**Kick-off: two-wheel drive set for the low transport robot**

Our robot group needs a differential drive set: two driven wheels on one line, steered by their speed difference, with motors, drivers, battery and wiring. It bolts under a low chassis that moves goods on smooth, level factory floors. We expect 3,000 sets a year.

**Ratings**
- 1,500 N on each drive wheel, about 306 kg on the pair, everything included.
- 2 x 100 W at the motor shafts, 24 V supply, 240 W drawn at rated load.
- Protection IP20.

**Performance at full load** (take rolling resistance as 2 % of weight)
- Cruise at 1.0 m/s continuously; accelerate at 0.5 m/s².
- Stop on command within 1.5 m from top speed.
- Four hours of cruising per charge.
- Rolling bearings: 10,000 h.

**Room and mass**
- At most 700 mm long, 460 mm wide and 180 mm high from the floor.
- At least 10 mm of ground clearance under everything but the tyres.
- At most 26 kg with battery.

**Chassis, already fixed**
- Underside 143 mm above the floor, open above the wheels and battery.
- On each side, four M10 bolts on a pattern 130 mm along travel by 36 mm along the axle, centred 113 mm from the vehicle's middle. Two 8 mm dowels, 130 mm apart, lie on the pattern's centre line.
- The chassis also carries the drivers and battery, behind the axle.
- The vehicle's stop relay has two contacts. Each alone must take the torque off.

**Environment:** indoors, 0 to 40 °C, ordinary dust.

**Cost:** aim for 700 euros per set in parts and assembly, battery included. Where two solutions do the job, take the cheaper.

Processes and suppliers are open.

---

**What the floor asks of each wheel**

Rolling takes 306 × 9.81 × 0.02 = 60 N. Accelerating at 0.5 m/s² adds 153 N, so each wheel must push 107 N. The main load on the structure is the 1,500 N under an overhung tyre. The hardest on the gears is a blocked wheel that skids: 1,500 × 0.7 × 0.075 = 79 N·m.

**1. A 150 mm wheel under a 143 mm chassis.** The axle lies 75 mm up, 68 mm below the chassis face. The gear case reaches 63 mm above the axle, which leaves 5 mm. A 160 mm wheel would leave nothing. A smaller one rolls harder and turns its bearing faster.

**2. A small geared motor, not a hub motor.** The push needs 107 × 0.075 = 8.0 N·m at the wheel. A direct drive must make all of it, 11 times the 0.70 N·m peak of a geared motor, with magnets and copper to match. The cost aim rules that out.

**3. Ratio 20.** Cruising is 127 r/min at the wheel, so a 3,000 r/min motor allows at most 23.6. Acceleration needs at least 8.0 / (0.70 × 0.9) = 12.7. At 20:
- Rated: 0.319 × 20 × 0.9 = 5.7 N·m, or 153 N from both wheels.
- Peak: 12.6 N·m, or 336 N.
- Top speed: 4,000 / 20 = 200 r/min, 1.57 m/s.

**4. Two parallel stages in a 90 mm square.** One stage of module 0.5 would need a 130 mm gear. Two planetary stages fit, but need ring gears, carriers and six planets where this needs four gears. I use 13:70 helical at module 0.5 for the fast stage and 14:52 spur at module 0.8 for the slow one. The output lies 18 mm below the motor. Its gear then reaches 39.3 mm from the case's axis, in a room of about 40.3 mm radius. Gears are case-hardened 16MnCr5 in grease.

**5. The gearhead must not carry the robot.** With the tyre drawn right up to the gearhead's nose, its 6804 bearing would see about 1,500 × 73.5 / 44.5 = 2,480 N against a capacity near 4 kN: some 470 h. So a separate housing carries the wheel, and the 18 mm gearhead shaft passes only torque, through a 6 x 6 key.

**6. A double-row ball bearing in that housing.** A 40 x 65 x 10 crossed roller bearing is shorter, but sees 1,500 + 2 × 41,000 / 52.5 = 3,060 N against about 8.3 kN, or some 3,100 h. It also costs more. The 3206 (30 x 62 x 23.8) has pressure centres 36 mm apart. The tyre's middle is 34.4 mm from its centre, so the outer row takes 1,500 × 52.4 / 36 = 2,180 N. I estimate 52,000 h at 150 r/min, or 15,000 h with a shock factor of 1.5.

**7. Let the gearhead find its own centre.** Flange bearing and gearhead bearings share one line. The gearhead's nose therefore has 0.44 mm of play in the housing. Its shaft, with 0.04 mm in the flange, centres it before the bolts are tightened.

**8. One set of bolts through three castings.** Four M8 x 85 screws run from the motor flange through the gear case, 15.5 mm into the housing. The motor's corners are scalloped to clear their heads.

**9. A flat motor.** The stack is 12 mm long with a 48 mm bore, twelve slots and a ten-pole magnet ring. At peak, the shear on the 47 mm rotor is 0.70 / (2π × 0.0235² × 0.012) = 17 kPa, which calls for no special cooling in short bursts. An angle sensor behind the shaft gives control from standstill. Each unit ends 207.5 mm from the vehicle's middle; the motors' backs are 36 mm apart.

**10. Lead-acid, because of cost.** At an assumed efficiency of 0.7, cruising takes 60 / 0.7 = 86 W, or 3.6 A; four hours use 14.3 Ah of a 24 Ah pack. Lithium would save weight but costs more. A 33 Ah lead pack would weigh about 21 kg and break the mass limit. The battery hangs 14 mm above the floor and tops out at 162 mm.

**Processes at 6,000 wheel units a year**
- Gear case, bearing plate, motor brackets, driver base: die-cast A380. They need thin walls and draft, with bores machined afterwards.
- Adapter housing: investment-cast A356. Its 13 mm lugs and heavier sections suit a pressure die badly.
- Flange and output shaft: turned C45. Hub and bearing retainer: turned 6061.
- Tyre: polyurethane rubber, 25 mm thick, cured on the grooved hub.
- Laminations: stamped. The end sheets come from the same die with a round blanking punch and seat the brackets.
- Insulators and driver covers: injection-moulded.

**Bought:** bearings, seals, magnets, keys, screws, connectors, battery with a 20 A fuse.

**Wiring**
- One 8 mm cable per motor carries three phase cores and a screened encoder group. It leaves through a gland facing the battery and runs 36 mm above the floor.
- Supply leads branch from the battery terminals to both drivers; green leads earth them to the chassis.
- Each driver has two torque-off inputs, bridged by links until the vehicle's relay is wired in.

**Assembly**
1. Wind the stator; press and bond the rotor; close the motor between its brackets on two dowels.
2. Put both gear shafts into the case together, in mesh, since the gears overlap the bearings. Shim, fit the plate, press in the seal from outside.
3. Turn the motor pinion into mesh; hold the motor with two M2.5 screws.
4. Put retainer, bearing and circlip on the flange; screw this into the housing.
5. Fit the shaft's key, slide in the gearmotor, let it centre, tighten the M8 screws, bolt on the wheel.
6. Mount units and drivers; connect the battery last.

**Service:** a wheel comes off with six M6 screws and leaves the bearing closed. A gearmotor must withdraw its 42 mm shaft, more than the 36 mm gap, so the whole unit comes off the chassis first.

**Check against the brief**
- 1,500 N per wheel: to be tested on housing and tyre. The flange sees about 15 MPa at the bearing shoulder; from this load alone, an M10 bolt sees at most 1,500 × 79.5 / 36 / 2 = 1,660 N.
- 2 x 100 W: 0.319 N·m at 3,000 r/min by design. That and the 240 W draw at 24 V: to be tested.
- Cruise 1.0 m/s: met by calculation, 1.18 m/s at the rated point. Acceleration: met by calculation, (336 − 60) / 306 = 0.9 m/s². Both rest on the motor's ratings, which are to be tested.
- Stop: met by calculation while the motors can brake, (336 + 60) / 306 = 1.3 m/s², so about 1 m from 1.57 m/s. Missed with torque off, when the robot coasts 6 m.
- Four hours: 14.3 of 24 Ah by calculation, but not shown at 0 °C or with the brakes' draw, which must be worked out; the efficiency and an aged pack are to be tested.
- 10,000 h: estimated 15,000 h for the wheel bearing with shock and 13,000 h for the gearhead's four together; these and the motor's bearings are to be tested. The gearhead's figure still needs its loads and the chosen make's ratings set out.
- Size: met, 626 x 415 x 162 mm. Clearance: met, 14 mm, or about 13 mm with the tyres loaded.
- Mass: not shown. The estimate is 23.6 kg of the 26 kg allowed, without the brakes still to come; choose these, then weigh the set.
- Chassis pattern: met, 130 x 36 mm, centred 127.5 − 14.5 = 113 mm out, with two 8 mm dowel holes 130 mm apart. Two-contact torque-off: provided, to be tested.
- IP20: met by the drivers, whose largest opening is the 12 x 9.4 mm USB window, too small for a 12.5 mm ball; to be tested at the battery's terminals. 0 to 40 °C without a fan: to be tested. Ordinary dust: seals guard bearings and gears; the drivers' openings are to be tested.
- 700 euros: not costed; quotes that include the brakes must settle it. Lead-acid, the ball bearing, the parallel gears and die casting serve it.

**Trade-offs and open risks**
- There is no holding brake. With torque off, the loaded robot coasts 1.57² / (2 × 0.196) = 6 m, and it rolls on slopes above 2 %. The vehicle should command braking first and let the stop relay cut torque afterwards. That fails with the power or a driver, so before release each motor must get a spring-applied brake that closes whenever torque or power is cut and stops the robot within 1.5 m. Its room, mass, cost and draw on the battery are still open. The model does not have this brake yet.
- A skidding wheel loads the gears with six times the peak drive torque. The second stage's teeth then carry 79 / 0.0208 = 3,800 N, and the countershaft's small bearings about 2 kN against static ratings under 1 kN, which will dent them. Larger bearings or a torque limiter at the wheel must cure that before release, and the tooth roots need a strength sum; the result needs a test.

design.py (build123d, millimetres) builds the pieces and their assembly, and ends with product, the parts list, where each made piece names the folder of its shop programs. Its other words: bodies: what moves as one, the first standing still; joins: how the copies of a body hold; joints: a tree, each at 0 in the pose drawn; flexible: thin and springy; couples: gears, screws, belts and cables; rolls: how it runs on the floor; cables: drawn only; order: each copy with the way it comes from, and how far; show: about six seconds of the product at work; stands: false if it is held, hung or bolted down; mounted: what a wall, door or bench holds; along: threaded on before the wire is fixed; part_of: the larger machine; yearly: how many are made in a year; spec: the ratings, loads, sizes and flows of such a product; drives: what moves each axis; tools: tool points with their payload. Part 1 of 3:

FILE: design.py
"""Two-wheel drive set of a transport robot: two 100 W brushless gearmotors in flange adapters, their wheels, two drivers and a battery."""
from functools import cache
from math import acos, asin, atan, atan2, cos, degrees, hypot, pi, radians, sin, sqrt, tan

from build123d import *


# A wheel unit's pieces have Z along the axle, outward, and Y up.
# ---- what all castings share
STOCK = 0.5  # on machined faces
LEAD_IN = 0.5  # chamfer of bores, pilots and shaft ends
OUTER_DRAFT, PIN_DRAFT = 1, 1.3
SEAT_OVER, WHEEL_SEAT_OVER, SEAT_UNDER = 0.008, 0.01, 0.014  # k5 journals, k6 on output shaft and flange; N7 for the rotor's fixed bearing, H7 in all other housings
PRESS = 0.002  # of the diameter: hubs on their shafts
PILOT_PLAY = 0.04

# ---- the 90 mm frame
FRAME, FRAME_R = 90, 7
BOLT_CIRCLE, BOLT_HOLE = 104, 8.5
BOLT_XY = BOLT_CIRCLE / 2 / sqrt(2)
SCALLOP, SCALLOP_R, LOBE_R = 28.5, 8, 5.5
PILOT_D, PILOT_L, PILOT_BORE = 83, 4.5, 76
OFFSET = 18  # motor axis above the wheel axis
BOLTS = [(x * BOLT_XY, y * BOLT_XY) for x, y in ((1, 1), (-1, 1), (-1, -1), (1, -1))]
LOBE_X, LOBE_Y = SCALLOP - LOBE_R, FRAME / 2 - LOBE_R
TIES = [(LOBE_X, LOBE_Y), (-LOBE_Y, LOBE_X), (-LOBE_X, -LOBE_Y), (LOBE_Y, -LOBE_X)]
TIE_HOLE, TIE_SINK, TIE_L = 4.5, 3, 40
KEEPER_X, KEEPER_Y = 41.5, 31
KEEPERS = [(KEEPER_X, KEEPER_Y), (-KEEPER_X, -KEEPER_Y)]  # two M2.5 screws keep motor and gearhead together

# ---- ball bearings, sealed on both sides: bore, outside, width
BEARINGS = {"608": (8, 22, 7), "6001": (12, 28, 8), "626": (6, 19, 6), "625": (5, 16, 5), "6900": (10, 22, 6), "6804": (20, 32, 7), "3206": (30, 62, 23.8)}

# ---- stator
SHEET, SQUARE_SHEETS, END_SHEETS = 0.5, 20, 2
BAND = SQUARE_SHEETS * SHEET
SPIGOT_D, SPIGOT_L, LIP_GAP = 93, END_SHEETS * SHEET, 0.1
STACK = BAND + 2 * SPIGOT_L
SPIGOT_PLAY, GUIDE_D, GUIDE_L, GUIDE_DEEP, GUIDE_PLAY = 0.1, 4, 28, 9, 0.1  # two dowels align the brackets and lead the stator over the magnet
GUIDES = [(-LOBE_X, LOBE_Y), (LOBE_X, -LOBE_Y)]
SLOTS, STATOR_BORE, TOOTH_W, SLOT_MOUTH = 12, 48, 6.5, 2.5
TOOTH_FROM, TOOTH_TO, SHOE_AT, SLOT_CORNER = 26.3, 36.6, 25.2, 0.3
LINER, LINER_PLAY, FLANGE_H, INSULATOR_R = 1, 0.1, 3, 39.3
COIL_FROM, COIL_TO, COIL_BUILD, COIL_TURNS = 27.6, 35.4, 2.8, 13  # 22 V between two phases at 4000 r/min

# ---- motor brackets
MOTOR_GAP, REAR_L, FRONT_L = 36, 22, 18.5
ROOM_R, WALL = 40.5, 3
COVER_D, COVER_T, COVER_SINK = 68, 0.76, 0.8
WELL_R, WELL_DEEP, REAR_FLOOR, REAR_BOSS_R, REAR_BOSS_TOP = 28, 9.5, 11.8, 14.5, 20
OUTLET_X, OUTLET_W, OUTLET_Z, GLAND_D, GLAND_PITCH = 47.5, 24, 11, 16, 1.5
ENCODER_D, ENCODER_Z, ENCODER_PITCH, BOARD_T = 48, 3.2, 36, 1.6
ENCODER_EDGE, BAY_X, BAY_END, BAY_W = 8, 24, 34, 28  # beyond the board's straight edge, all plugs lie open under the cover
ENCODER_SCREWS = [(ENCODER_PITCH / 2 * cos(radians(a)), ENCODER_PITCH / 2 * sin(radians(a))) for a in (120, 240)]
ENCODER_SOCKET, HEAT_SOCKET = (13, 12.5, 7.5, 2), (-15, 4, 4.5, 2.9)  # middle on Y, width, length, height
PHASE_AT, PHASE_SIZE, PHASE_PITCH, PHASE_EARS, PHASE_EAR_T, PHASE_PLAY = (20, -2.5), (5.3, 12), 3.5, 19, 1.5, 0.5  # the windings' socket
PHASE_SCREWS = [(PHASE_AT[0], PHASE_AT[1] + side * PHASE_EARS / 2) for side in (-1, 1)]
THERMISTOR, THERMISTOR_R, THERMISTOR_TOOTH = (4.5, 3.5, 1), 33, -1
BOLT_SEAT, KEEPER_SEAT, KEEPER_HOLE = 8, 12, 2.9
FRONT_BOSS_R, FRONT_BOSS_Z, FRONT_BEARING_Z, FRONT_WALL_Z, FRONT_HOLE = 17.5, 4.5, 8.5, 15, 22
CLIP_T, CLIP_GROOVE_D, CLIP_GROOVE_W, CLIP_BACK, CLIP_LUG, CLIP_GAP, CLIP_HOLE = 1.2, 29.4, 1.3, 2.9, 4.8, 5.4, 2  # DIN 472, 28 x 1.2
ORING_D, ORING_CORD, GROOVE_D, GROOVE_W, GROOVE_Z = 80, 1.5, 80.6, 2.1, 1
WAVE_OD, WAVE_ID, WAVE_T, WAVE_H, WAVE_FREE = 21.6, 17.8, 0.3, 1.2, 1.8

# ---- rotor
POLES, AIR_GAP, MAGNET_T, BOND_LINE = 10, 0.5, 3, 0.1
CORE_LIP_D, CORE_L = 43.5, STACK + 1
MAGNET_BORE = STATOR_BORE - 2 * (AIR_GAP + MAGNET_T)
CORE_D, CORE_BORE = MAGNET_BORE - 2 * BOND_LINE, 11
HOLDER_D, HOLDER_L, HOLDER_BORE, STUB_L = 9, 5.5, 5, 2.5
SENSOR_MAGNET_D, SENSOR_MAGNET_L, GLUE_GAP = 6, 2.5, 0.05
NECK_D, NECK_R, SHANK_D, SHANK_R = 5.8, 20, 9, 1  # the neck swells from the teeth's root to the shank, clear of the hob

# ---- gears: 70/13 x 52/14 = 20
PRESSURE_ANGLE, SHIFT, BACKLASH, TOOTH_LEAD = 20, 0.35, 0.04, 0.5
MODULE_1, HELIX, PINION_1, GEAR_1, PINION_1_W, GEAR_1_W = 0.5, 15, 13, 70, 7, 6
MODULE_2, PINION_2, GEAR_2, PINION_2_W, GEAR_2_W = 0.8, 14, 52, 22, 12
GEAR_1_BORE, GEAR_1_HUB, GEAR_1_L = 9, 16, 13.5
GEAR_2_BORE, GEAR_2_HUB, GEAR_2_L = 16, 26, 15
GEAR_2_GAP = 1  # the output gear runs beside the first gear's hub, so that both bearings of the countershaft share its load
KEY_1, KEY_2, KEY_3 = (3, 10, 1.8, 1.4), (5, 12, 3, 2.3), (6, 25, 3.5, 2.8)  # DIN 6885 A: width, length, depth in shaft and hub
CENTRES_1 = MODULE_1 / cos(radians(HELIX)) * (PINION_1 + GEAR_1) / 2
CENTRES_2 = MODULE_2 * (PINION_2 + GEAR_2) / 2
COUNTER_Y = (CENTRES_2**2 - CENTRES_1**2 - OFFSET**2) / (2 * OFFSET)
COUNTER = (sqrt(CENTRES_1**2 - COUNTER_Y**2), COUNTER_Y)
OUTPUT = (0, -OFFSET)

# ---- gear case and bearing plate
CASE_L, CASE_DRAFT = 59, 0.6
CASE_ROOM_R, CASE_WALL, PLATE_SEAT, CASE_BOSS_Z = 41.1, 3.5, 8.5, 46.5
NOSE_D, NOSE_L, NOSE_HOLE = 40, 5, 26
SEAL_D, SEAL_OD, SEAL_W, SEAL_FLOOR, SEAL_CONE = 19, 30, 7, 56.5, 15  # the seal goes in from outside, over a cone
PLATE_D, PLATE_T, PLATE_H, PLATE_FLAT = 82.4, 3.5, 8.5, 40
PINION_HOLE, PINION_MOUTH = 8.5, 10.4  # centres the pinion until the motor's pilot takes over
SHIM_T, END_FLOAT, OUTPUT_SHIM, COUNTER_SHIM = 0.5, 0.05, (15, 21), (12, 18)  # DIN 988; their thickness is picked to leave this float
POST_CIRCLE, POST_R, DOWEL_D, DOWEL_L = 74, 3.1, 3, 8
PLATE_SCREWS = [(POST_CIRCLE / 2 * cos(radians(a)), POST_CIRCLE / 2 * sin(radians(a))) for a in (75, 195, 315)]
DOWELS = [(POST_CIRCLE / 2 * cos(radians(a)), POST_CIRCLE / 2 * sin(radians(a))) for a in (105, 165)]
SHAFT_D, SHAFT_OUT, END_TAP, END_TAP_L = 18, 42, 6, 12  # 90 mm gearhead shaft, 18 h7 x 42

# ---- adapter; its origin is on the wheel axis
TOP, DECK, LUG_T = 68, 66.5, 13
LUG_X, LUG_BACK, LUG_CHAMFER, LUG_R, PAD_X = 75, -43.5, 18, 5, 42.5
MOUNT_X, MOUNT_Z, MOUNT_PITCH, MOUNT_HOLE, MOUNT_DOWEL, DOWEL_SINK, MOUNT_BOSS_R = 65, -14.5, 36, 11.5, 8, 14, 10.5
BODY_L, BOSS_D, BOSS_END = 28.5, 84, 43.5
CHEEK_X, CHEEK_LOW, CHEEK_FOOT, CHEEK_HEAD = 54, -3, -2.5, -21.5
RECESS_PLAY, CUTOUT_X, CUTOUT_Z, CUTOUT_R = 1, 38, -13.5, 8
POCKET_X, POCKET_W, POCKET_Z, POCKET_L, LEDGE_W, LEDGE_DEEP = 17, 26, 17.5, 12, 4, 3.5
POCKET_DEEP, TUBE_R, TUBE_BORE, SEAT_R = 24, 33, 55, 37
NOSE_BORE = NOSE_D + 0.4  # the gearhead centres itself by its shaft in the flange before its bolts are tightened
RIM_R, POCKET_RIM_R = 1.4, 0.8
TAG_W, TAG_H, TAG_Y, FILM = 41, 12, 58.5, 0.2

# ---- output bearing and flange
AXLE_D, AXLE_OD, AXLE_W = BEARINGS["3206"]
CLAMP_SCREWS, CLAMP_GAP = 8, 0.25  # the retainer seats on the outer ring and springs down on the boss; the seat's depth and the spigot are held to 0.05 each way
RETAINER_T, RETAINER_SPIGOT, RETAINER_CIRCLE = 4, 1, 73
FLANGE_D, FLANGE_T, SHOULDER_D, SHOULDER_L, FLANGE_HUB_L, FLANGE_GAP = 58, 12.5, 39, 2.5, 28, 0.3
AXLE_CLIP_T, AXLE_GROOVE_D, AXLE_GROOVE_W, AXLE_CLIP_BACK, AXLE_CLIP_LUG = 1.5, 28.6, 1.6, 3.5, 5  # DIN 471, 30 x 1.5
M4_CLEAR, M4_SINK, M3_CLEAR, M3_SINK = 4.5, 9.2, 3.4, 6.9

# ---- wheel
TYRE_D, TYRE_W, TYRE_R, TRACK = 150, 30, 5, 385
HUB_D, HUB_EDGE, DISH_D, DISH_DEEP, DISH_R = 100, 1, 79, 10, 2.5
WHEEL_CIRCLE, WHEEL_HOLE, WHEEL_SINK_D, WHEEL_SINK = 47, 6.6, 10.5, 7
WHEEL_TAP_L, RETAINER_TAP_L, BOLT_TAP_L = 8, 10, 18
RIM_GROOVE_W, RIM_GROOVE_DEEP, RIM_GROOVES = 5, 2.5, (5.5, 19.5)  # they key the tyre

# ---- stations along the axle, from the middle of the vehicle
Z_REAR = MOTOR_GAP / 2
Z_BAND = Z_REAR + REAR_L
Z_STACK = Z_BAND - SPIGOT_L
Z_FRONT = Z_BAND + BAND
Z_CASE = Z_FRONT + FRONT_L
Z_PLATE = Z_CASE + PLATE_SEAT
Z_CASE_BEARINGS = Z_CASE + CASE_BOSS_Z
Z_ADAPTER = Z_CASE + CASE_L
Z_REAR_BEARING = Z_REAR + REAR_FLOOR + WAVE_H
Z_FRONT_BEARING = Z_FRONT + FRONT_BEARING_Z
Z_ROTOR = Z_REAR_BEARING - STUB_L
Z_GEAR_1 = Z_PLATE + 1.5
Z_PINION_1 = Z_GEAR_1 - (PINION_1_W - GEAR_1_W) / 2
Z_PINION_2 = Z_GEAR_1 + GEAR_1_L
Z_GEAR_2 = Z_PINION_2 + GEAR_2_GAP + GEAR_2_W - GEAR_2_L
Z_COUNTER = Z_PLATE - BEARINGS["626"][2]
Z_OUTPUT = Z_PLATE - BEARINGS["6900"][2]
SHIM_ROOM = SHIM_T + END_FLOAT
Z_SHOULDER = Z_ADAPTER + BOSS_END - RETAINER_SPIGOT
Z_AXLE_BEARING = Z_SHOULDER - AXLE_W
Z_SEAL = Z_CASE + SEAL_FLOOR
Z_FLANGE = Z_SHOULDER - FLANGE_HUB_L
Z_WHEEL = (TRACK - TYRE_W) / 2
FLANGE_L = FLANGE_HUB_L + SHOULDER_L + FLANGE_T
HUB_POCKET = Z_FLANGE + FLANGE_L - Z_WHEEL
Z_KEY_1, Z_KEY_2, Z_KEY_3 = Z_GEAR_1 + GEAR_1_L / 2, Z_GEAR_2 + GEAR_2_L / 2, Z_ADAPTER + SHAFT_OUT - 2 - KEY_3[1] / 2

# ---- driver: X across, Y up, Z from its back to its front
DRIVER_W, DRIVER_H, DRIVER_D, SHELL = 65, 73, 27.5, 1.5
STEP_D, STEP_LOW, STEP_HIGH, SIDE_BLEND = 14.5, 15, 26, 4.5
TOP_NOTCH, LOW_NOTCH = (22.5, 61), (-24, 13)  # corners of the cover left free for the mounting screws
BASE_T, BOARD_Z = 2.5, 5
EAR_T, EAR_H, EAR_D, EAR_HOLE_AT, EAR_TAP, FIX_HOLE = 2.6, 11.5, 18.5, (6, 14), 3, 3.5
FIX_HOLES = [(-26.9, 5), (27.5, 67.5)]  # for M3 pan screws
SKIRTS = {-1: (15, 68), 1: (15, 58)}  # by side: from, to
BARBS = [(-1, 25.5), (-1, 57), (1, 22), (1, 52)]
BARB_W, BARB_H, BARB_OUT, SNAP_PLAY = 7.6, 2, 0.8, 0.2
PAD_SCREWS = [(-25.5, 50.5), (6.6, 49.5)]  # one at each end of the thermal pad
BOARD_SCREWS = [(-25, 19.5), (25.5, 11), (0, 67.5), (25.5, 28), *PAD_SCREWS]
BOARD_INSET, BOARD_HOLE, REST_Y, REST_SIZE = 2.3, 2.7, 2.7, (24, 1.8)
PAD_AT, PAD_SIZE, PAD_T, PAD_GAP = (-9.5, 52), (25, 16), 2, 1.6
POWER_X, POWER_W, POWER_Y, POWER_H, POWER_D, POWER_PITCH, POWER_ROWS, SOCKET_DEEP = -16, 24, 62, 15, 16.5, 5, (4.5, 12.3), 8
POWER_PIN, POWER_PIN_ROWS = 1.6, (68.3, 64)
SENSOR_X, SENSOR_W, SENSOR_Y, SENSOR_D, SENSOR_PITCH, SENSOR_POLES, SENSOR_ROW = 11, 13, 65, 15, 2, 5, 11.5
SIGNAL_Y, SIGNAL_W, SIGNAL_H, SIGNAL_PITCH, SIGNAL_POLES, SIGNAL_FRONT = 8.5, 37, 9.5, 3, 12, 26.5
LAMPS, LAMP_D = [(25, 55), (25, 49.5)], 2.2
USB_Y, USB_LOW, USB_SIZE = 38, 3.9, (12, 9.4)  # takes the 10.6 x 8.5 overmould of a USB Mini-B plug
LABEL_AT, LABEL_SIZE = (-4.5, 41.5), (46, 23)
DRIVER_X, DRIVER_PITCH, DRIVER_LOW = -290.5, 96, 24
EARTH_AT, EARTH_REACH = (0, 16, -2), 6  # an M4 stud behind the chassis sheet that carries the drivers

# ---- battery and wiring, in the vehicle's frame
BATTERY_L, BATTERY_W, BATTERY_H, BATTERY_R, BATTERY_FRONT, BATTERY_LOW = 185, 242, 148, 8, -366, 14
LID_H, LID_STEP, NOTCH_L, NOTCH_W, TAB_W, TAB_H = 51, 20, 40, 81, 30, 4.5
POST_BACK, POST_PITCH, POST_D, CAP_D, COLLAR_H, CAP_H, LUG_SHEET = 20.5, 161, 6, 20, 4.5, 13.5, 0.8
CABLE_D, CABLE_Y, CABLE_Z, WIRE_D, THIN_WIRE_D = 8, 112, 36, 2.4, 1.4

UP = (Align.CENTER, Align.CENTER, Align.MIN)
DOWN = (Align.CENTER, Align.CENTER, Align.MAX)


# ======================================================================== sketches
def outline(corners, plane=Plane.XY):
    """A closed outline; a corner's third number rounds it."""
    with BuildSketch(plane) as sketch:
        Polygon(*[c[:2] for c in corners], align=None)
        for c in corners:
            if len(c) > 2:
                fillet(sketch.vertices().sort_by_distance((c[0], c[1], 0))[0], c[2])
    return sketch.sketch


def section(*corners):
    """The half section (radius, z) of a round piece."""
    return outline(corners, Plane.XZ)


def mirrored(half):
    return [*half, *[(-c[0], *c[1:]) for c in reversed(half)]]


def quartered(quarter):
    turned = []
    for _ in range(4):
        turned += quarter
        quarter = [(-c[1], c[0], *c[2:]) for c in quarter]
    return turned


LOBED = quartered([(FRAME / 2, SCALLOP, LOBE_R), (SCALLOP, SCALLOP, SCALLOP_R), (SCALLOP, FRAME / 2, LOBE_R)])
SQUARE = quartered([(FRAME / 2, FRAME / 2, FRAME_R)])


def level(z):
    return Plane.XY.offset(z)


def from_above(y):
    return Plane.XZ.offset(-y)


def slope(depth, draft):
    return depth * tan(radians(draft))


def drafted(sketch, amount, angle):
    """The sketch extruded, narrowing on its way by the draft angle."""
    prisms = []
    for face in sketch.faces():
        way = face.normal_at() * (1 if amount > 0 else -1)
        with BuildPart() as prism:
            extrude(face, amount=amount)
            draft([f for f in prism.faces() if abs(f.normal_at().dot(way)) < 0.01], Plane(face.center(), z_dir=way), angle)
        prisms.append(prism.part)
    return prisms


def bore_section(d, mouth, floor, lead_in=LEAD_IN):
    """A bore from its mouth to its floor, with a lead-in."""
    way = 1 if floor > mouth else -1
    return section((0, mouth), (d / 2 + lead_in, mouth), (d / 2, mouth + way * lead_in), (d / 2, floor), (0, floor))


def groove_section(d, start, width):
    """An outside groove down to this diameter."""
    return section((d / 2, start), (d, start), (d, start + width), (d / 2, start + width))


def shaft_corners(steps, edge=0.3):
    """(radius, z) along a stepped shaft of (diameter, end, [chamfer], [its angle]); each outer corner is chamfered."""
    corners, start = [], 0
    for k, (d, end, *own) in enumerate(steps):
        before, after = steps[k - 1][0] if k else 0, steps[k + 1][0] if k + 1 < len(steps) else 0
        for other, z, way in ((before, start, 1), (after, end, -1)):
            c = min(own[0] if own else edge, max(d - other, 0) / 2)
            long = c / tan(radians(own[1])) if len(own) > 1 else c
            corners += [(d / 2 - c, z), (d / 2, z + way * long)][::way] if c > 0.05 else [(d / 2, z)]
        start = end
    return [c for k, c in enumerate(corners) if not k or hypot(c[0] - corners[k - 1][0], c[1] - corners[k - 1][1]) > 1e-6]


def shaft_section(steps):
    return section((0, 0), *shaft_corners(steps), (0, steps[-1][1]))


def pitch_radius(module, teeth, helix=0):
    return module * teeth / 2 / cos(radians(helix))


def tip_diameter(module, teeth, shift, helix=0):
    return 2 * (pitch_radius(module, teeth, helix) + module * (1 + shift))


def twist(teeth, helix, width):
    """Degrees through which first-stage teeth wind over a width."""
    return degrees(width * tan(radians(helix)) / pitch_radius(MODULE_1, teeth, helix))


def gear_outline(module, teeth, shift, z, helix=0):
    """Involute teeth, the first on +X."""
    pitch, angle = pitch_radius(module, teeth, helix), atan(tan(radians(PRESSURE_ANGLE)) / cos(radians(helix)))
    base, tip, root = pitch * cos(angle), pitch + module * (1 + shift), pitch - module * (1.25 - shift)
    thick = (pi / 2 + 2 * shift * tan(radians(PRESSURE_ANGLE))) / teeth - BACKLASH / 2 / pitch + tan(angle) - angle
    foot = max(base, root)
    flank = [(r, thick - tan(acos(base / r)) + acos(base / r)) for r in (foot, (foot + tip) / 2, tip)]
    near, far = flank[0][1], 2 * pi / teeth - flank[0][1]

    def at(r, a):
        return (r * cos(a), r * sin(a))

    with BuildLine() as tooth:
        ThreePointArc(*[at(r, -a) for r, a in flank])
        Line(at(tip, -flank[2][1]), at(tip, flank[2][1]))
        ThreePointArc(*[at(r, a) for r, a in reversed(flank)])
        Polyline(at(foot, near), *([at(root, near), at(root, far)] if root < foot else []), at(foot, far))
    with BuildSketch(level(z)) as sketch:
        add(Face(Wire([edge.rotate(Axis.Z, 360 * k / teeth) for k in range(teeth) for edge in tooth.edges()])))
    return sketch.sketch


def key_seat(key, shaft_d, z):
    """The floor of a closed keyway on +X."""
    with BuildSketch(Plane.YZ.offset(shaft_d / 2 - key[2])) as sketch:
        with Locations((0, z)):
            SlotOverall(key[1], key[0], rotation=90)
    return sketch.sketch


def hub_keyway(key, bore):
    return outline([(0, -key[0] / 2), (bore / 2 + key[3], -key[0] / 2), (bore / 2 + key[3], key[0] / 2), (0, key[0] / 2)])


def drilled(d, mouth, depth):
    """A blind hole with the drill's point; a negative depth runs toward -Z."""
    point = 0.3 * d * (1 if depth > 0 else -1)
    return section((0, mouth), (d / 2, mouth), (d / 2, mouth + depth), (0, mouth + depth + point))


COARSE = {2.5: 0.45, 3: 0.5, 4: 0.7, 6: 1, 8: 1.25}


def tap_drill_depth(d, depth):
    return abs(depth) + 2 * COARSE[d]


@cache
def tapped(d, mouth, depth):
    """A blind tapped hole: the thread, and the tap drill beyond it."""
    way, core = (1 if depth > 0 else -1), (d - COARSE[d]) / 2
    end = mouth + way * tap_drill_depth(d, depth)
    with BuildPart() as hole:
        revolve(section((0, mouth), (d / 2, mouth), (d / 2, mouth + depth), (core, mouth + depth), (core, end), (0, end + way * 0.6 * core)), axis=Axis.Z)
    return hole.part


@cache
def round_tool(kind, *sizes):
    """A bore or a drilled hole as a solid, to be set off the axis."""
    with BuildPart() as tool:
        revolve(kind(*sizes), axis=Axis.Z)
    return tool.part


# ======================================================================== motor
def slot_corners(inset, start):
    """One side of a stator slot that lies on +X, from the tooth's shoe to the middle of the slot's floor."""
    half = pi / SLOTS
    side = [(t * cos(half) + (TOOTH_W / 2 + inset) * sin(half), t * sin(half) - (TOOTH_W / 2 + inset) * cos(half)) for t in (start, TOOTH_TO - inset)]
    return [*side, ((TOOTH_TO - inset) / cos(half), 0)]


def both_sides(side):
    return [*side, *[(c[0], -c[1], *c[2:]) for c in reversed(side[:-1])]]


SLOT = both_sides([(STATOR_BORE / 2 - 1, SLOT_MOUTH / 2), (SHOE_AT, SLOT_MOUTH / 2), *[(*c, SLOT_CORNER) for c in slot_corners(0, TOOTH_FROM)]])


def lamination(rim_d):
    with BuildPart() as sheet:
        with BuildSketch():
            add(outline(LOBED))
            Circle(rim_d / 2, mode=Mode.INTERSECT)
            Circle(STATOR_BORE / 2, mode=Mode.SUBTRACT)
            with PolarLocations(0, SLOTS, 180 / SLOTS):
                add(outline(SLOT), mode=Mode.SUBTRACT)
            with Locations(*TIES):
                Circle(TIE_HOLE / 2, mode=Mode.SUBTRACT)
            with Locations(*GUIDES):
                Circle((GUIDE_D + GUIDE_PLAY) / 2, mode=Mode.SUBTRACT)
        extrude(amount=SHEET)
    return sheet.part


def make_stator_lamination():
    return lamination(2 * FRAME)


def make_end_lamination():
    """Trimmed round, so that the ends of the stack are spigots for the brackets."""
    return lamination(SPIGOT_D - SPIGOT_PLAY)


LINER_L = STACK / 2 - LINER_PLAY


def coil_window():
    return drafted(outline(both_sides(slot_corners(LINER, STATOR_BORE / 2 - 2)), level(LINER)), -LINER_L - LINER, 0.6)[0]


def make_insulator():
    """Lies on one end of the stack; its liners reach half way through the slots."""
    liner, window = drafted(outline(both_sides(slot_corners(LINER_PLAY, TOOTH_FROM + 2 * LINER_PLAY))), -LINER_L, 0.6), coil_window()
    with BuildPart() as insulator:
        with BuildSketch():
            Circle(INSULATOR_R)
            RegularPolygon(STATOR_BORE / 2 + 1, SLOTS, major_radius=False, rotation=180 / SLOTS, mode=Mode.SUBTRACT)
        extrude(amount=LINER)
        with PolarLocations(0, SLOTS, 180 / SLOTS):
            add(liner)
            add(window, mode=Mode.SUBTRACT)
        with BuildSketch(level(LINER)):  # flanges at both ends of each coil
            with PolarLocations(COIL_FROM - 0.2 - LINER / 2, SLOTS):
                Rectangle(LINER, TOOTH_W + LINER)
            with PolarLocations(COIL_TO + 0.6 + LINER / 2, SLOTS):
                Rectangle(LINER, 2 * TOOTH_W)
        extrude(amount=FLANGE_H)
    return insulator.part


def make_coil():
    """Layers of wire round one tooth, which lies on +X."""
    wide, high = TOOTH_W + 2 * LINER + 2 * LINER_PLAY + 0.05, STACK + 2 * LINER
    with BuildPart() as coil:
        with BuildSketch(Plane.YZ.offset(COIL_FROM)):
            RectangleRounded(wide + 2 * COIL_BUILD, high + 2 * COIL_BUILD, COIL_BUILD)
            Rectangle(wide, high, mode=Mode.SUBTRACT)
        extrude(amount=COIL_TO - COIL_FROM)
    return coil.part


REAR_PARTING, OUTLET_STOCK = REAR_L - LIP_GAP + STOCK, 0.7
SPARE_LOBES, LOBE_CORE, GUIDE_CORE = [(LOBE_Y, LOBE_X), (-LOBE_Y, -LOBE_X)], 5.4, 3.5
CORNER_CORES, CORNER_CORE = quartered([(35.5, 28.8), (28.8, 35.5)]), 4.4


@cache
def rear_bracket_casting():
    floor, seat_r, top, pad = REAR_FLOOR + STOCK, BEARINGS["608"][1] / 2, REAR_PARTING, OUTLET_X + OUTLET_STOCK
    with BuildPart() as casting:
        add(drafted(outline(LOBED, level(top)), -top, OUTER_DRAFT))
        add(drafted(outline([(ROOM_R, -OUTLET_W / 2), (pad, -OUTLET_W / 2), (pad, OUTLET_W / 2), (ROOM_R, OUTLET_W / 2)], level(top)), -top, OUTER_DRAFT))
        revolve(section((0, top), (ROOM_R, top), (ROOM_R - 0.8, WALL, 1.5), (WELL_R + WALL + 0.6, WALL, 1.5), (WELL_R + WALL, floor, 2), (REAR_BOSS_R + 0.5, floor, 1.5),
                        (REAR_BOSS_R, REAR_BOSS_TOP), (seat_r - 0.3, REAR_BOSS_TOP), (seat_r - 0.8, floor), (8, floor), (7.8, WELL_DEEP), (0, WELL_DEEP)), axis=Axis.Z, mode=Mode.SUBTRACT)
        revolve(section((0, 0), (COVER_D / 2 + 0.2, 0), (COVER_D / 2 + 0.1, COVER_SINK), (WELL_R, COVER_SINK), (WELL_R - 0.5, WELL_DEEP, 1.5), (0, WELL_DEEP)), axis=Axis.Z, mode=Mode.SUBTRACT)
        with BuildSketch(level(WELL_DEEP), mode=Mode.PRIVATE) as shape:  # bosses of the encoder board
            with Locations(*ENCODER_SCREWS):
                Circle(3.2)
        add(drafted(shape.sketch, ENCODER_Z + BOARD_T - WELL_DEEP, 4))
        near, (low, high) = PHASE_AT[0] - PHASE_SIZE[0] / 2 - PHASE_PLAY, [PHASE_AT[1] + side * (PHASE_SIZE[1] / 2 + PHASE_PLAY) for side in (-1, 1)]
        window = [(near, low, 1), (BAY_X, low, 1), (BAY_X, -BAY_W / 2, 1.5), (BAY_END, -BAY_W / 2, 1.5), (BAY_END, BAY_W / 2, 1.5), (BAY_X, BAY_W / 2, 1.5), (BAY_X, high, 1), (near, high, 1)]
        add(drafted(outline(window, level(floor)), WALL - floor, 3), mode=Mode.SUBTRACT)  # way of the leads, and room for the windings' socket
        with BuildSketch(mode=Mode.PRIVATE) as shape:  # seats of the screw heads
            with PolarLocations(0, 4):
                with Locations((LOBE_X + 5, LOBE_Y + 5)):
                    RectangleRounded(20, 20, 5)
        add(drafted(shape.sketch, TIE_SINK, 3), mode=Mode.SUBTRACT)
        with BuildSketch(level(top), mode=Mode.PRIVATE) as shape:
            with Locations(*TIES):
                Circle(TIE_HOLE / 2 - 0.1)
        add(drafted(shape.sketch, TIE_SINK - top, 2), mode=Mode.SUBTRACT)
        with BuildSketch(level(top), mode=Mode.PRIVATE) as shape:  # the other four lobes are cored
            with Locations(*SPARE_LOBES):
                Circle(LOBE_CORE / 2)
            with Locations(*GUIDES):
                Circle(GUIDE_CORE / 2)
        add(drafted(shape.sketch, TIE_SINK + WALL - top, 2.4), mode=Mode.SUBTRACT)
    return casting.part


GUIDE_REACH = GUIDE_L - GUIDE_DEEP - BAND  # into the rear bracket


def make_rear_bracket():
    with BuildPart() as bracket:
        add(rear_bracket_casting())
        split(bisect_by=level(REAR_L - LIP_GAP), keep=Keep.BOTTOM)
        revolve(bore_section(SPIGOT_D, REAR_L - LIP_GAP, REAR_L - SPIGOT_L, 0.3), axis=Axis.Z, mode=Mode.SUBTRACT)
        revolve(bore_section(BEARINGS["608"][1], REAR_BOSS_TOP, REAR_FLOOR), axis=Axis.Z, mode=Mode.SUBTRACT)
        with Locations(*TIES):
            Cylinder(TIE_HOLE / 2, REAR_L, align=UP, mode=Mode.SUBTRACT)
        with Locations(*[(x, y, REAR_L) for x, y in GUIDES]):
            Cylinder(GUIDE_D / 2 + 0.01, GUIDE_REACH + 1.5, align=DOWN, mode=Mode.SUBTRACT)
        with Locations(*ENCODER_SCREWS, *PHASE_SCREWS):
            Cylinder(2.5 / 2, REAR_L, align=UP, mode=Mode.SUBTRACT)
        split(bisect_by=Plane.YZ.offset(OUTLET_X), keep=Keep.BOTTOM)
        with BuildSketch(Plane.YZ.offset(OUTLET_X)):  # M16 x 1.5 for the gland
            with Locations((0, OUTLET_Z)):
                Circle(GLAND_D / 2)
        extrude(amount=WELL_R + 8 - OUTLET_X, mode=Mode.SUBTRACT)
    return bracket.part


FRONT_PARTING = FRONT_L + STOCK
TIE_TAP_L = TIE_L + TIE_SINK - REAR_L - BAND - SPIGOT_L + 1.5


@cache
def front_bracket_casting():
    low, top, seat_r, end = LIP_GAP - STOCK, FRONT_PARTING, BEARINGS["6001"][1] / 2, FRONT_L + PILOT_L + STOCK
    floor = FRONT_BEARING_Z + BEARINGS["6001"][2] - STOCK
    with BuildPart() as casting:
        add(drafted(outline(LOBED, level(top)), low - top, OUTER_DRAFT))
        add(drafted(outline(SQUARE, level(top)), BOLT_SEAT - top, OUTER_DRAFT))
        revolve(section((0, top), (PILOT_D / 2 + 0.6, top), (PILOT_D / 2 + 0.4, end), (0, end)), axis=Axis.Z)
        revolve(section((0, low), (ROOM_R, low), (ROOM_R - 0.7, FRONT_WALL_Z, 2), (FRONT_BOSS_R + 0.5, FRONT_WALL_Z, 1.5), (FRONT_BOSS_R, FRONT_BOSS_Z), (seat_r - 0.3, FRONT_BOSS_Z),
                        (seat_r - 0.8, floor), (FRONT_HOLE / 2 + 0.2, floor), (FRONT_HOLE / 2, FRONT_WALL_Z + WALL), (PILOT_BORE / 2 - 0.4, FRONT_WALL_Z + WALL, 1), (PILOT_BORE / 2, end), (0, end)),
                axis=Axis.Z, mode=Mode.SUBTRACT)
        with BuildSketch(level(FRONT_WALL_Z + 0.5), mode=Mode.PRIVATE) as shape:  # ribs
            with PolarLocations((FRONT_BOSS_R + ROOM_R) / 2, 8, 22.5):
                Rectangle(ROOM_R - FRONT_BOSS_R + 3, WALL)
        add(drafted(shape.sketch, -5, 4))
        with BuildSketch(level(BOLT_SEAT), mode=Mode.PRIVATE) as shape:  # notches of the two small screws
            with PolarLocations(0, 2):
                with Locations((KEEPER_X + 3, KEEPER_Y)):
                    SlotCenterToCenter(6, 5.2)
        add(drafted(shape.sketch, KEEPER_SEAT - BOLT_SEAT, 3), mode=Mode.SUBTRACT)
        with BuildSketch(level(BOLT_SEAT), mode=Mode.PRIVATE) as shape:
            with Locations(*BOLTS):
                Circle(BOLT_HOLE / 2 - 0.3)
        add(drafted(shape.sketch, top - BOLT_SEAT, 3), mode=Mode.SUBTRACT)
        with BuildSketch(level(low), mode=Mode.PRIVATE) as shape:  # cores in the lobes and beside the bolts
            with Locations(*SPARE_LOBES):
                Circle(LOBE_CORE / 2)
            with Locations(*GUIDES):
                Circle(GUIDE_CORE / 2)
        add(drafted(shape.sketch, FRONT_WALL_Z - low, 2.5), mode=Mode.SUBTRACT)
        with Locations(*TIES):
            add(round_tool(section, (0, low), (1.6, low), (1.05, TIE_TAP_L + 1.5), (0, TIE_TAP_L + 1.5)), mode=Mode.SUBTRACT)
        with BuildSketch(level(top), mode=Mode.PRIVATE) as shape:
            with Locations(*CORNER_CORES):
                Circle(CORNER_CORE / 2)
        add(drafted(shape.sketch, BOLT_SEAT + WALL - top, 3.5), mode=Mode.SUBTRACT)
    return casting.part


def make_front_bracket():
    r, end, groove = (PILOT_D - PILOT_PLAY) / 2, FRONT_L + PILOT_L, FRONT_L + GROOVE_Z
    with BuildPart() as bracket:
        add(front_bracket_casting())
        split(bisect_by=level(LIP_GAP))
        revolve(bore_section(SPIGOT_D, LIP_GAP, SPIGOT_L, 0.3), axis=Axis.Z, mode=Mode.SUBTRACT)
        revolve(bore_section(BEARINGS["6001"][1] - SEAT_UNDER, FRONT_BOSS_Z, FRONT_BEARING_Z + BEARINGS["6001"][2]), axis=Axis.Z, mode=Mode.SUBTRACT)
        with Locations((0, 0, FRONT_BEARING_Z)):  # the circlip takes the helical pinion's thrust
            Cylinder(CLIP_GROOVE_D / 2, CLIP_GROOVE_W, align=DOWN, mode=Mode.SUBTRACT)
        revolve(section((FRAME, FRONT_L), (r, FRONT_L), (r, groove), (GROOVE_D / 2, groove), (GROOVE_D / 2, groove + GROOVE_W), (r, groove + GROOVE_W),
                        (r, end - LEAD_IN), (r - LEAD_IN, end), (0, end), (0, end + 1), (FRAME, end + 1)), axis=Axis.Z, mode=Mode.SUBTRACT)
        with Locations(*BOLTS):
            Cylinder(BOLT_HOLE / 2, FRONT_L, align=UP, mode=Mode.SUBTRACT)
        with Locations(*[(x, y, KEEPER_SEAT) for x, y in KEEPERS]):
            Cylinder(KEEPER_HOLE / 2, FRONT_L, align=UP, mode=Mode.SUBTRACT)
        with Locations(*TIES):
            add(tapped(4, 0, SPIGOT_L + TIE_TAP_L), mode=Mode.SUBTRACT)
        with Locations(*GUIDES):
            Cylinder(GUIDE_D / 2, GUIDE_DEEP + 1, align=UP, mode=Mode.SUBTRACT)
    return bracket.part


def make_encoder_cover():
    with BuildPart() as cover:
        Cylinder(COVER_D / 2, COVER_T, align=UP)
    return cover.part


def encoder_outline():
    with BuildSketch() as sketch:
        Circle(ENCODER_D / 2)
        with Locations((ENCODER_EDGE, 0)):
            Rectangle(ENCODER_D, ENCODER_D, align=(Align.MIN, Align.CENTER), mode=Mode.SUBTRACT)
    return sketch.sketch


def make_encoder_board():
    with BuildPart() as board:
        with BuildSketch():
            add(encoder_outline())
            with Locations(*ENCODER_SCREWS):
                Circle(BOARD_HOLE / 2, mode=Mode.SUBTRACT)
        extrude(amount=BOARD_T)
    return board.part


PINION_1_D = tip_diameter(MODULE_1, PINION_1, SHIFT, HELIX)
PINION_1_AT = Z_PINION_1 - Z_ROTOR
ROTOR_L = PINION_1_AT + PINION_1_W
SHANK_AT = Z_FRONT_BEARING + BEARINGS["6001"][2] + LEAD_IN - Z_ROTOR
NECK_AT = PINION_1_AT - sqrt(NECK_R**2 - (NECK_R - (SHANK_D - NECK_D) / 2) ** 2)
ROTOR_STEPS = [(HOLDER_BORE - GLUE_GAP, STUB_L), (BEARINGS["608"][0] + SEAT_OVER, STUB_L + BEARINGS["608"][2]), (CORE_BORE * (1 + PRESS), Z_STACK + CORE_L - Z_ROTOR),
               (15, Z_FRONT_BEARING - Z_ROTOR), (BEARINGS["6001"][0] + SEAT_OVER, SHANK_AT), (SHANK_D, PINION_1_AT, 0)]


def tooth_lead(d, z, way):
    """What the chamfer takes off the ends of teeth that slide into mesh."""
    return section((d / 2 - TOOTH_LEAD - 1, z - way), (d / 2 + 1, z - way), (d / 2 + 1, z + way * (TOOTH_LEAD + 1)))


def make_rotor_shaft():
    """The core's seat is knurled. Pinion and neck are hardened; the neck bears 60 MPa at peak torque and 340 when the tyre skids."""
    with BuildPart() as shaft:
        revolve(shaft_section(ROTOR_STEPS), axis=Axis.Z)
        fillet(shaft.edges().filter_by(GeomType.CIRCLE).sort_by_distance((SHANK_D / 2, 0, SHANK_AT))[0], SHANK_R)
        with BuildSketch(Plane.XZ):
            with Locations((NECK_D / 2 + NECK_R, PINION_1_AT)):
                Circle(NECK_R)
        revolve(axis=Axis.Z, mode=Mode.SUBTRACT)
        add(Solid.extrude_linear_with_rotation(gear_outline(MODULE_1, PINION_1, SHIFT, PINION_1_AT, HELIX).face(), (0, 0, PINION_1_AT), (0, 0, PINION_1_W), twist(PINION_1, HELIX, PINION_1_W)))
        revolve(tooth_lead(PINION_1_D, ROTOR_L, -1), axis=Axis.Z, mode=Mode.SUBTRACT)
    return shaft.part


CORE_STEPS = [(CORE_D, STACK, LEAD_IN), (CORE_LIP_D, CORE_L, 0.2)]


def make_rotor_core():
    """The magnet is bonded on it, against the lip. The bond line is elastic, since the core grows with heat and the ring does not."""
    with BuildPart() as core:
        revolve(shaft_section(CORE_STEPS), axis=Axis.Z)
        revolve(chamfered_bore(CORE_BORE, CORE_L), axis=Axis.Z, mode=Mode.SUBTRACT)
    return core.part


def make_rotor_magnet():
    """One ring; its poles are magnetised into it."""
    with BuildPart() as magnet:
        Cylinder(MAGNET_BORE / 2 + MAGNET_T, STACK, align=UP)
        revolve(chamfered_bore(MAGNET_BORE, STACK), axis=Axis.Z, mode=Mode.SUBTRACT)
    return magnet.part


def make_magnet_holder():
    """Brass keeps the sensor's magnet off the steel shaft. It needs no key: the angle to the poles is measured on the finished motor and stored on the encoder board."""
    with BuildPart() as holder:
        Cylinder(HOLDER_D / 2, HOLDER_L, align=UP)
        Hole(HOLDER_BORE / 2)
        chamfer(holder.edges().filter_by(GeomType.CIRCLE), 0.3)
        revolve(bore_section(SENSOR_MAGNET_D + GLUE_GAP, 0, SENSOR_MAGNET_L, 0.3), axis=Axis.Z, mode=Mode.SUBTRACT)
    return holder.part


# ======================================================================== gearhead
KEEPER_TAP_L, PLATE_TAP_L, DOWEL_DEEP = 6.5, 7.5, 5
CASE_PIN_MEET, POST_DRAFT = CASE_L / 2, 0.8
CORNER_POCKET = [(42, 16.3, 1.3), (42, 27.4, 1.5), (32.2, 30.8, 1.3)]


@cache
def gear_case_casting():
    low, top, floor, seat = -STOCK, CASE_L + STOCK, CASE_L - CASE_WALL, PLATE_SEAT - STOCK
    big, small = BEARINGS["6804"], BEARINGS["625"]
    with BuildPart() as casting:
        add(drafted(outline(SQUARE, level(low)), top - low, CASE_DRAFT))
        revolve(section((0, low), (CASE_ROOM_R, low), (CASE_ROOM_R - slope(floor - low, PIN_DRAFT), floor, 0.8), (0, floor)), axis=Axis.Z, mode=Mode.SUBTRACT)
        with BuildSketch(level(seat), mode=Mode.PRIVATE) as shape:  # posts of the bearing plate
            with Locations(*[Location((x, y), degrees(atan2(y, x))) for x, y in PLATE_SCREWS + DOWELS]):
                with Locations((2, 0)):
                    SlotCenterToCenter(4, 2 * POST_R)
        add(drafted(shape.sketch, floor + 1 - seat, -POST_DRAFT))
        for z, way in ((low, 1), (top, -1)):  # the corners are cored from both ends
            with BuildSketch(level(z), mode=Mode.PRIVATE) as shape:
                with PolarLocations(0, 4):
                    add(outline(CORNER_POCKET))
                    add(outline([(y, x, r) for x, y, r in reversed(CORNER_POCKET)]))
            add(drafted(shape.sketch, way * (top - low - WALL) / 2, 1.8), mode=Mode.SUBTRACT)
        with BuildSketch(level(floor), mode=Mode.PRIVATE) as shape:  # bearing bosses, tied to the wall
            with Locations(OUTPUT):
                Circle(big[1] / 2 + 4)
            with Locations(COUNTER):
                Circle(small[1] / 2 + 4)
        add(drafted(shape.sketch, CASE_BOSS_Z - floor, 3.5))
        with BuildSketch(level(floor), mode=Mode.PRIVATE) as shape:  # ribs
            with Locations(OUTPUT):
                with PolarLocations(big[1] / 2 + 20, 3, 90, 80, endpoint=True):
                    Rectangle(40, WALL)
            Circle(CASE_ROOM_R, mode=Mode.INTERSECT)
        add(drafted(shape.sketch, -5, 4))
        with BuildSketch(level(top), mode=Mode.PRIVATE) as shape:
            with Locations(OUTPUT):
                Circle(NOSE_D / 2 + 0.6)
        add(drafted(shape.sketch, NOSE_L, 2))
        with Locations(OUTPUT):
            add(round_tool(section, (0, CASE_BOSS_Z), (big[1] / 2 - 0.3, CASE_BOSS_Z), (big[1] / 2 - 0.7, CASE_BOSS_Z + big[2] - STOCK), (NOSE_HOLE / 2 + 0.35, CASE_BOSS_Z + big[2] - STOCK),
                           (NOSE_HOLE / 2, SEAL_FLOOR + STOCK), (SEAL_OD / 2 - 0.8, SEAL_FLOOR + STOCK), (SEAL_OD / 2 - 0.3, top + NOSE_L), (0, top + NOSE_L)), mode=Mode.SUBTRACT)
        with Locations(COUNTER):
            add(round_tool(section, (0, CASE_BOSS_Z), (small[1] / 2 - 0.3, CASE_BOSS_Z), (small[1] / 2 - 0.7, CASE_BOSS_Z + small[2] - STOCK), (6, CASE_BOSS_Z + small[2] - STOCK),
                           (5.7, floor, 1), (0, floor)), mode=Mode.SUBTRACT)
        with Locations(*BOLTS):  # cored from both ends
            mouth = BOLT_HOLE / 2 - 0.3
            add(round_tool(section, (0, low), (mouth, low), (mouth - slope(CASE_PIN_MEET, 1.7), CASE_PIN_MEET), (mouth, top), (0, top)), mode=Mode.SUBTRACT)
    return casting.part


def make_gear_case():
    big, small, r, end = BEARINGS["6804"], BEARINGS["625"], (NOSE_D - PILOT_PLAY) / 2, CASE_L + NOSE_L
    with BuildPart() as case:
        add(gear_case_casting())
        split(bisect_by=Plane.XY)
        revolve(bore_section(PILOT_D, 0, PLATE_SEAT), axis=Axis.Z, mode=Mode.SUBTRACT)
        with Locations(OUTPUT):
            add(round_tool(section, (FRAME, CASE_L), (r, CASE_L), (r, end - LEAD_IN), (r - LEAD_IN, end), (0, end), (0, end + 1), (FRAME, end + 1)), mode=Mode.SUBTRACT)
            add(round_tool(bore_section, big[1], CASE_BOSS_Z, CASE_BOSS_Z + big[2]), mode=Mode.SUBTRACT)
            add(round_tool(bore_section, SEAL_OD, end, SEAL_FLOOR), mode=Mode.SUBTRACT)
        with Locations(COUNTER):
            add(round_tool(bore_section, small[1], CASE_BOSS_Z, CASE_BOSS_Z + small[2]), mode=Mode.SUBTRACT)
        with Locations(*BOLTS):
            Cylinder(BOLT_HOLE / 2, CASE_L, align=UP, mode=Mode.SUBTRACT)
        with Locations(*KEEPERS):
            add(tapped(2.5, 0, KEEPER_TAP_L), mode=Mode.SUBTRACT)
        with Locations(*PLATE_SCREWS):
            add(tapped(3, PLATE_SEAT, PLATE_TAP_L), mode=Mode.SUBTRACT)
        with Locations(*DOWELS):
            add(round_tool(drilled, DOWEL_D, PLATE_SEAT, DOWEL_DEEP + 1), mode=Mode.SUBTRACT)
    return case.part


PLATE_BEARINGS = [(OUTPUT, BEARINGS["6900"]), (COUNTER, BEARINGS["626"])]


@cache
def bearing_plate_casting():
    with BuildPart() as casting:
        with BuildSketch(level(STOCK), mode=Mode.PRIVATE) as shape:
            Circle(PLATE_D / 2)
            split(bisect_by=Plane.YZ.offset(-PLATE_FLAT))
        add(drafted(shape.sketch, -PLATE_T - STOCK, 2.5))
        with BuildSketch(level(-PLATE_T), mode=Mode.PRIVATE) as shape:
            for at, bearing in PLATE_BEARINGS:
                with Locations(at):
                    Circle(bearing[1] / 2 + 4.5)
        add(drafted(shape.sketch, PLATE_T - PLATE_H, 4))
        for at, (_, od, wide) in PLATE_BEARINGS:
            floor = STOCK - wide - SHIM_ROOM
            with Locations(at):
                add(round_tool(section, (0, STOCK), (od / 2 - 0.3, STOCK), (od / 2 - 0.7, floor), (od / 2 - 2.3, floor), (od / 2 - 2.5, -PLATE_H), (0, -PLATE_H)), mode=Mode.SUBTRACT)
        r, core = PINION_MOUTH / 2, PINION_HOLE / 2 - 0.3
        revolve(section((0, -PLATE_H), (r + 0.4, -PLATE_H), (r, -PLATE_T), (core, r - core - PLATE_T), (core - 0.2, STOCK), (0, STOCK)), axis=Axis.Z, mode=Mode.SUBTRACT)
    return casting.part


def make_bearing_plate():
    with BuildPart() as plate:
        add(bearing_plate_casting())
        split(bisect_by=Plane.XY, keep=Keep.BOTTOM)
        for at, (_, od, wide) in PLATE_BEARINGS:
            with Locations(at):
                add(round_tool(bore_section, od, 0, -wide - SHIM_ROOM), mode=Mode.SUBTRACT)
        Cylinder(PINION_HOLE / 2, PLATE_T, align=DOWN, mode=Mode.SUBTRACT)
        with Locations(*DOWELS):
            Cylinder(DOWEL_D / 2 + 0.01, PLATE_T, align=DOWN, mode=Mode.SUBTRACT)
        with Locations(Plane.XY.reverse().offset(PLATE_T)):
            with Locations(*[Plane.XY.reverse().to_local_coords(Vector(p)) for p in PLATE_SCREWS]):
                CounterSinkHole(M3_CLEAR / 2, M3_SINK / 2, PLATE_T, 90)
    return plate.part


PINION_2_D = tip_diameter(MODULE_2, PINION_2, SHIFT)
PINION_2_AT = Z_PINION_2 - Z_COUNTER
COUNTER_STEPS = [(BEARINGS["626"][0] + SEAT_OVER, BEARINGS["626"][2]), (GEAR_1_BORE * (1 + PRESS), PINION_2_AT, 0.2), (PINION_2_D, PINION_2_AT + PINION_2_W, 0),
                 (8, Z_CASE_BEARINGS - Z_COUNTER), (BEARINGS["625"][0] + SEAT_OVER, Z_CASE_BEARINGS + BEARINGS["625"][2] - Z_COUNTER)]


def make_countershaft():
    with BuildPart() as shaft:
        revolve(shaft_section(COUNTER_STEPS), axis=Axis.Z)
        with BuildSketch(level(PINION_2_AT)):
            Circle(PINION_2_D)
        extrude(amount=PINION_2_W, mode=Mode.SUBTRACT)
        extrude(gear_outline(MODULE_2, PINION_2, SHIFT, PINION_2_AT), amount=PINION_2_W)
        extrude(key_seat(KEY_1, GEAR_1_BORE, Z_KEY_1 - Z_COUNTER), amount=KEY_1[0], mode=Mode.SUBTRACT)
    return shaft.part


def chamfered_bore(d, length):
    return section((0, 0), (d / 2 + LEAD_IN, 0), (d / 2, LEAD_IN), (d / 2, length - LEAD_IN), (d / 2 + LEAD_IN, length), (0, length))


def make_first_gear():
    with BuildPart() as gear:
        add(Solid.extrude_linear_with_rotation(gear_outline(MODULE_1, GEAR_1, -SHIFT, 0, HELIX).face(), (0, 0, 0), (0, 0, GEAR_1_W), -twist(GEAR_1, HELIX, GEAR_1_W)))
        revolve(section((0, GEAR_1_W), (GEAR_1_HUB / 2, GEAR_1_W), (GEAR_1_HUB / 2, GEAR_1_L - LEAD_IN), (GEAR_1_HUB / 2 - LEAD_IN, GEAR_1_L), (0, GEAR_1_L)), axis=Axis.Z)
        revolve(tooth_lead(tip_diameter(MODULE_1, GEAR_1, -SHIFT, HELIX), 0, 1), axis=Axis.Z, mode=Mode.SUBTRACT)
        revolve(chamfered_bore(GEAR_1_BORE, GEAR_1_L), axis=Axis.Z, mode=Mode.SUBTRACT)
        extrude(hub_keyway(KEY_1, GEAR_1_BORE), amount=GEAR_1_L, mode=Mode.SUBTRACT)
    return gear.part

def make_output_gear():
    hub = GEAR_2_L - GEAR_2_W
    with BuildPart() as gear:
        extrude(gear_outline(MODULE_2, GEAR_2, -SHIFT, hub), amount=GEAR_2_W)
        revolve(section((0, 0), (GEAR_2_HUB / 2 - LEAD_IN, 0), (GEAR_2_HUB / 2, LEAD_IN), (GEAR_2_HUB / 2, hub), (0, hub)), axis=Axis.Z)
        revolve(chamfered_bore(GEAR_2_BORE, GEAR_2_L), axis=Axis.Z, mode=Mode.SUBTRACT)
        extrude(hub_keyway(KEY_2, GEAR_2_BORE), amount=GEAR_2_L, mode=Mode.SUBTRACT)
    return gear.part


OUTPUT_L = Z_ADAPTER + SHAFT_OUT - Z_OUTPUT
OUTPUT_STEPS = [(BEARINGS["6900"][0] + WHEEL_SEAT_OVER, BEARINGS["6900"][2]), (13, Z_GEAR_2 - Z_OUTPUT), (GEAR_2_BORE * (1 + PRESS), Z_GEAR_2 + GEAR_2_L - Z_OUTPUT), (23, Z_CASE_BEARINGS - Z_OUTPUT),
                (BEARINGS["6804"][0] + WHEEL_SEAT_OVER, Z_CASE_BEARINGS + BEARINGS["6804"][2] + LEAD_IN - Z_OUTPUT), (SEAL_D, Z_ADAPTER + NOSE_L + 1 - Z_OUTPUT, 1, SEAL_CONE),
                (SHAFT_D - 0.02, OUTPUT_L, LEAD_IN)]


def make_output_shaft():
    with BuildPart() as shaft:
        revolve(shaft_section(OUTPUT_STEPS), axis=Axis.Z)
        extrude(key_seat(KEY_2, GEAR_2_BORE, Z_KEY_2 - Z_OUTPUT), amount=KEY_2[0], mode=Mode.SUBTRACT)
        extrude(key_seat(KEY_3, SHAFT_D, Z_KEY_3 - Z_OUTPUT), amount=KEY_3[0], mode=Mode.SUBTRACT)
        add(tapped(END_TAP, OUTPUT_L, -END_TAP_L), mode=Mode.SUBTRACT)
    return shaft.part


# ======================================================================== adapter and wheel
ADAPTER_BOLTS = [(x, y + OFFSET) for x, y in BOLTS]
MOUNT_HOLES = [(x * MOUNT_X, MOUNT_Z + z * MOUNT_PITCH / 2) for x in (1, -1) for z in (1, -1)]
MOUNT_DOWELS = [(x * MOUNT_X, MOUNT_Z) for x in (1, -1)]
RECESS_X, RECESS_TOP = FRAME / 2 + RECESS_PLAY, OFFSET + FRAME / 2 + 0.5
BEARING_FLOOR = Z_AXLE_BEARING - Z_ADAPTER
LUGS = mirrored([(LUG_X, LUG_BACK, LUG_R), (LUG_X, BODY_L - LUG_CHAMFER, 3), (LUG_X - LUG_CHAMFER - 2, BODY_L + 2)])


def recess_outline(z):
    """The room for the gearhead under the lugs; it widens by 1 degree toward the motor."""
    more = slope(STOCK - z, OUTER_DRAFT)
    return outline(mirrored([(RECESS_X + more, -FRAME / 2 - more), (RECESS_X + more, RECESS_TOP + more, FRAME_R + RECESS_PLAY + more)]), level(z))


@cache
def adapter_casting():
    under, bottom, end = TOP - LUG_T, OFFSET - FRAME / 2, BOSS_END + STOCK
    with BuildPart() as casting:
        # body and cheeks
        extrude(outline(mirrored([(FRAME / 2 - 0.7, bottom, FRAME_R), (FRAME / 2 - 0.3, CHEEK_LOW, 1.5), (CHEEK_X - 0.7, CHEEK_LOW, 1.5), (CHEEK_X, under)]), level(BODY_L)), amount=CHEEK_HEAD - BODY_L)
        extrude(outline([(under, BODY_L), (under, CHEEK_HEAD), (CHEEK_LOW, CHEEK_FOOT, 3), (CHEEK_LOW, STOCK), (bottom, STOCK), (bottom, BODY_L)], Plane.YZ), amount=LUG_X, both=True, mode=Mode.INTERSECT)
        # deck, lugs and their pads
        add(drafted(outline(LUGS, from_above(DECK)), DECK - under, 1.5))
        with BuildSketch(from_above(DECK)):
            add(outline(LUGS))
            Rectangle(2 * PAD_X, 2 * FRAME, mode=Mode.SUBTRACT)
        extrude(amount=DECK - TOP - STOCK)
        split(bisect_by=level(BODY_L), keep=Keep.BOTTOM)
        with BuildSketch(from_above(TOP + STOCK)) as relief:
            add(outline(mirrored([(MOUNT_X, LUG_BACK + 4), (MOUNT_X, BODY_L - LUG_CHAMFER + 5), (LUG_X - LUG_CHAMFER - 1, BODY_L - 4)])))
            Rectangle(2 * PAD_X + 9, 2 * FRAME, mode=Mode.SUBTRACT)
            with Locations(*MOUNT_HOLES, *MOUNT_DOWELS):
                Circle(MOUNT_BOSS_R, mode=Mode.SUBTRACT)
            fillet(relief.vertices(), 1)
        extrude(amount=TOP + STOCK - DECK - 0.3, mode=Mode.SUBTRACT)
        # room for the gearhead, its seat, and the cut-out over it
        add(drafted(recess_outline(LUG_BACK - 1), STOCK - LUG_BACK + 1, OUTER_DRAFT), mode=Mode.SUBTRACT)
        with BuildSketch(level(STOCK)):
            with Locations((0, OFFSET)):
                RectangleRounded(FRAME - 2, FRAME - 2, FRAME_R)
        extrude(amount=-2 * STOCK)
        add(drafted(outline(mirrored([(CUTOUT_X + 3, LUG_BACK - 3), (CUTOUT_X, LUG_BACK + 3, 6), (CUTOUT_X, CUTOUT_Z, CUTOUT_R)]), from_above(DECK)), LUG_T, 5), mode=Mode.SUBTRACT)
        # bearing boss and its core
        revolve(section((0, STOCK), (TUBE_R, STOCK), (TUBE_R, BEARING_FLOOR - 7, 2), (SEAT_R, BEARING_FLOOR - 2, 2), (SEAT_R, BODY_L - 6, 2), (BOSS_D / 2 + 0.3, BODY_L - 4, 1.5), (BOSS_D / 2 + 0.3, BODY_L), (BOSS_D / 2 - 0.1, end), (0, end)), axis=Axis.Z)
        revolve(section((0, -STOCK), (NOSE_D / 2 - 0.8, -STOCK), (NOSE_D / 2 - 0.3, NOSE_L), (TUBE_BORE / 2 - 1, NOSE_L, 2), (TUBE_BORE / 2, BEARING_FLOOR + STOCK),
                        (AXLE_OD / 2 - 0.9, BEARING_FLOOR + STOCK), (AXLE_OD / 2 - 0.3, end), (0, end)), axis=Axis.Z, mode=Mode.SUBTRACT)
        # pockets in the deck, each with a ledge
        with BuildSketch(from_above(DECK), mode=Mode.PRIVATE) as shape:
            with Locations((POCKET_X, POCKET_Z), (-POCKET_X, POCKET_Z)):
                RectangleRounded(POCKET_W + 1, POCKET_L + 1, 2.5)
        add(drafted(shape.sketch, LEDGE_DEEP, 8), mode=Mode.SUBTRACT)
        with BuildSketch(from_above(DECK - LEDGE_DEEP), mode=Mode.PRIVATE) as shape:
            with Locations((POCKET_X, POCKET_Z + LEDGE_W / 2), (-POCKET_X, POCKET_Z + LEDGE_W / 2)):
                RectangleRounded(POCKET_W - 0.4, POCKET_L - LEDGE_W - 0.4, 2)
        add(drafted(shape.sketch, POCKET_DEEP - LEDGE_DEEP, 2.2), mode=Mode.SUBTRACT)
        deck = casting.faces().filter_by(Plane.XZ).filter_by_position(Axis.Y, DECK - 0.01, DECK + 0.01).sort_by(SortBy.AREA)[-1]  # rounded rims of the cut-out and the pockets
        fillet([e for e in deck.outer_wire().edges() if abs(e.center().X) < CUTOUT_X + 2 and LUG_BACK + 0.01 < e.center().Z < CUTOUT_Z + 1], RIM_R)
        fillet([e for wire in deck.inner_wires() for e in wire.edges()], POCKET_RIM_R)
        # pockets behind the gearhead
        with BuildSketch(level(-STOCK), mode=Mode.PRIVATE) as sides:
            add(outline(mirrored([(FRAME / 2 - 3.5, -10), (FRAME / 2 - 3.5, DECK - POCKET_DEEP - 4)])))
            Circle(TUBE_R, mode=Mode.SUBTRACT)
            Rectangle(10, 2 * FRAME, mode=Mode.SUBTRACT)
            fillet(sides.vertices(), 2)
        add(drafted(sides.sketch, BEARING_FLOOR - 3, 2), mode=Mode.SUBTRACT)
        with BuildSketch(level(-STOCK), mode=Mode.PRIVATE) as shape:
            with Locations((0, DECK - POCKET_DEEP + 8.5)):
                RectangleRounded(56, 17, 3)
        add(drafted(shape.sketch, 7.5, 4), mode=Mode.SUBTRACT)
        with BuildSketch(level(-STOCK), mode=Mode.PRIVATE) as shape:
            with Locations(*ADAPTER_BOLTS):
                Circle(3.25)
        add(drafted(shape.sketch, BOLT_TAP_L + 2, 2.2), mode=Mode.SUBTRACT)
        with BuildSketch(from_above(TOP + STOCK), mode=Mode.PRIVATE) as shape:
            with Locations(*MOUNT_HOLES):
                Circle(MOUNT_HOLE / 2 - STOCK)
            with Locations(*MOUNT_DOWELS):
                Circle(MOUNT_DOWEL / 2 - STOCK)
        add(drafted(shape.sketch, LUG_T + STOCK, 2.7), mode=Mode.SUBTRACT)
    return casting.part
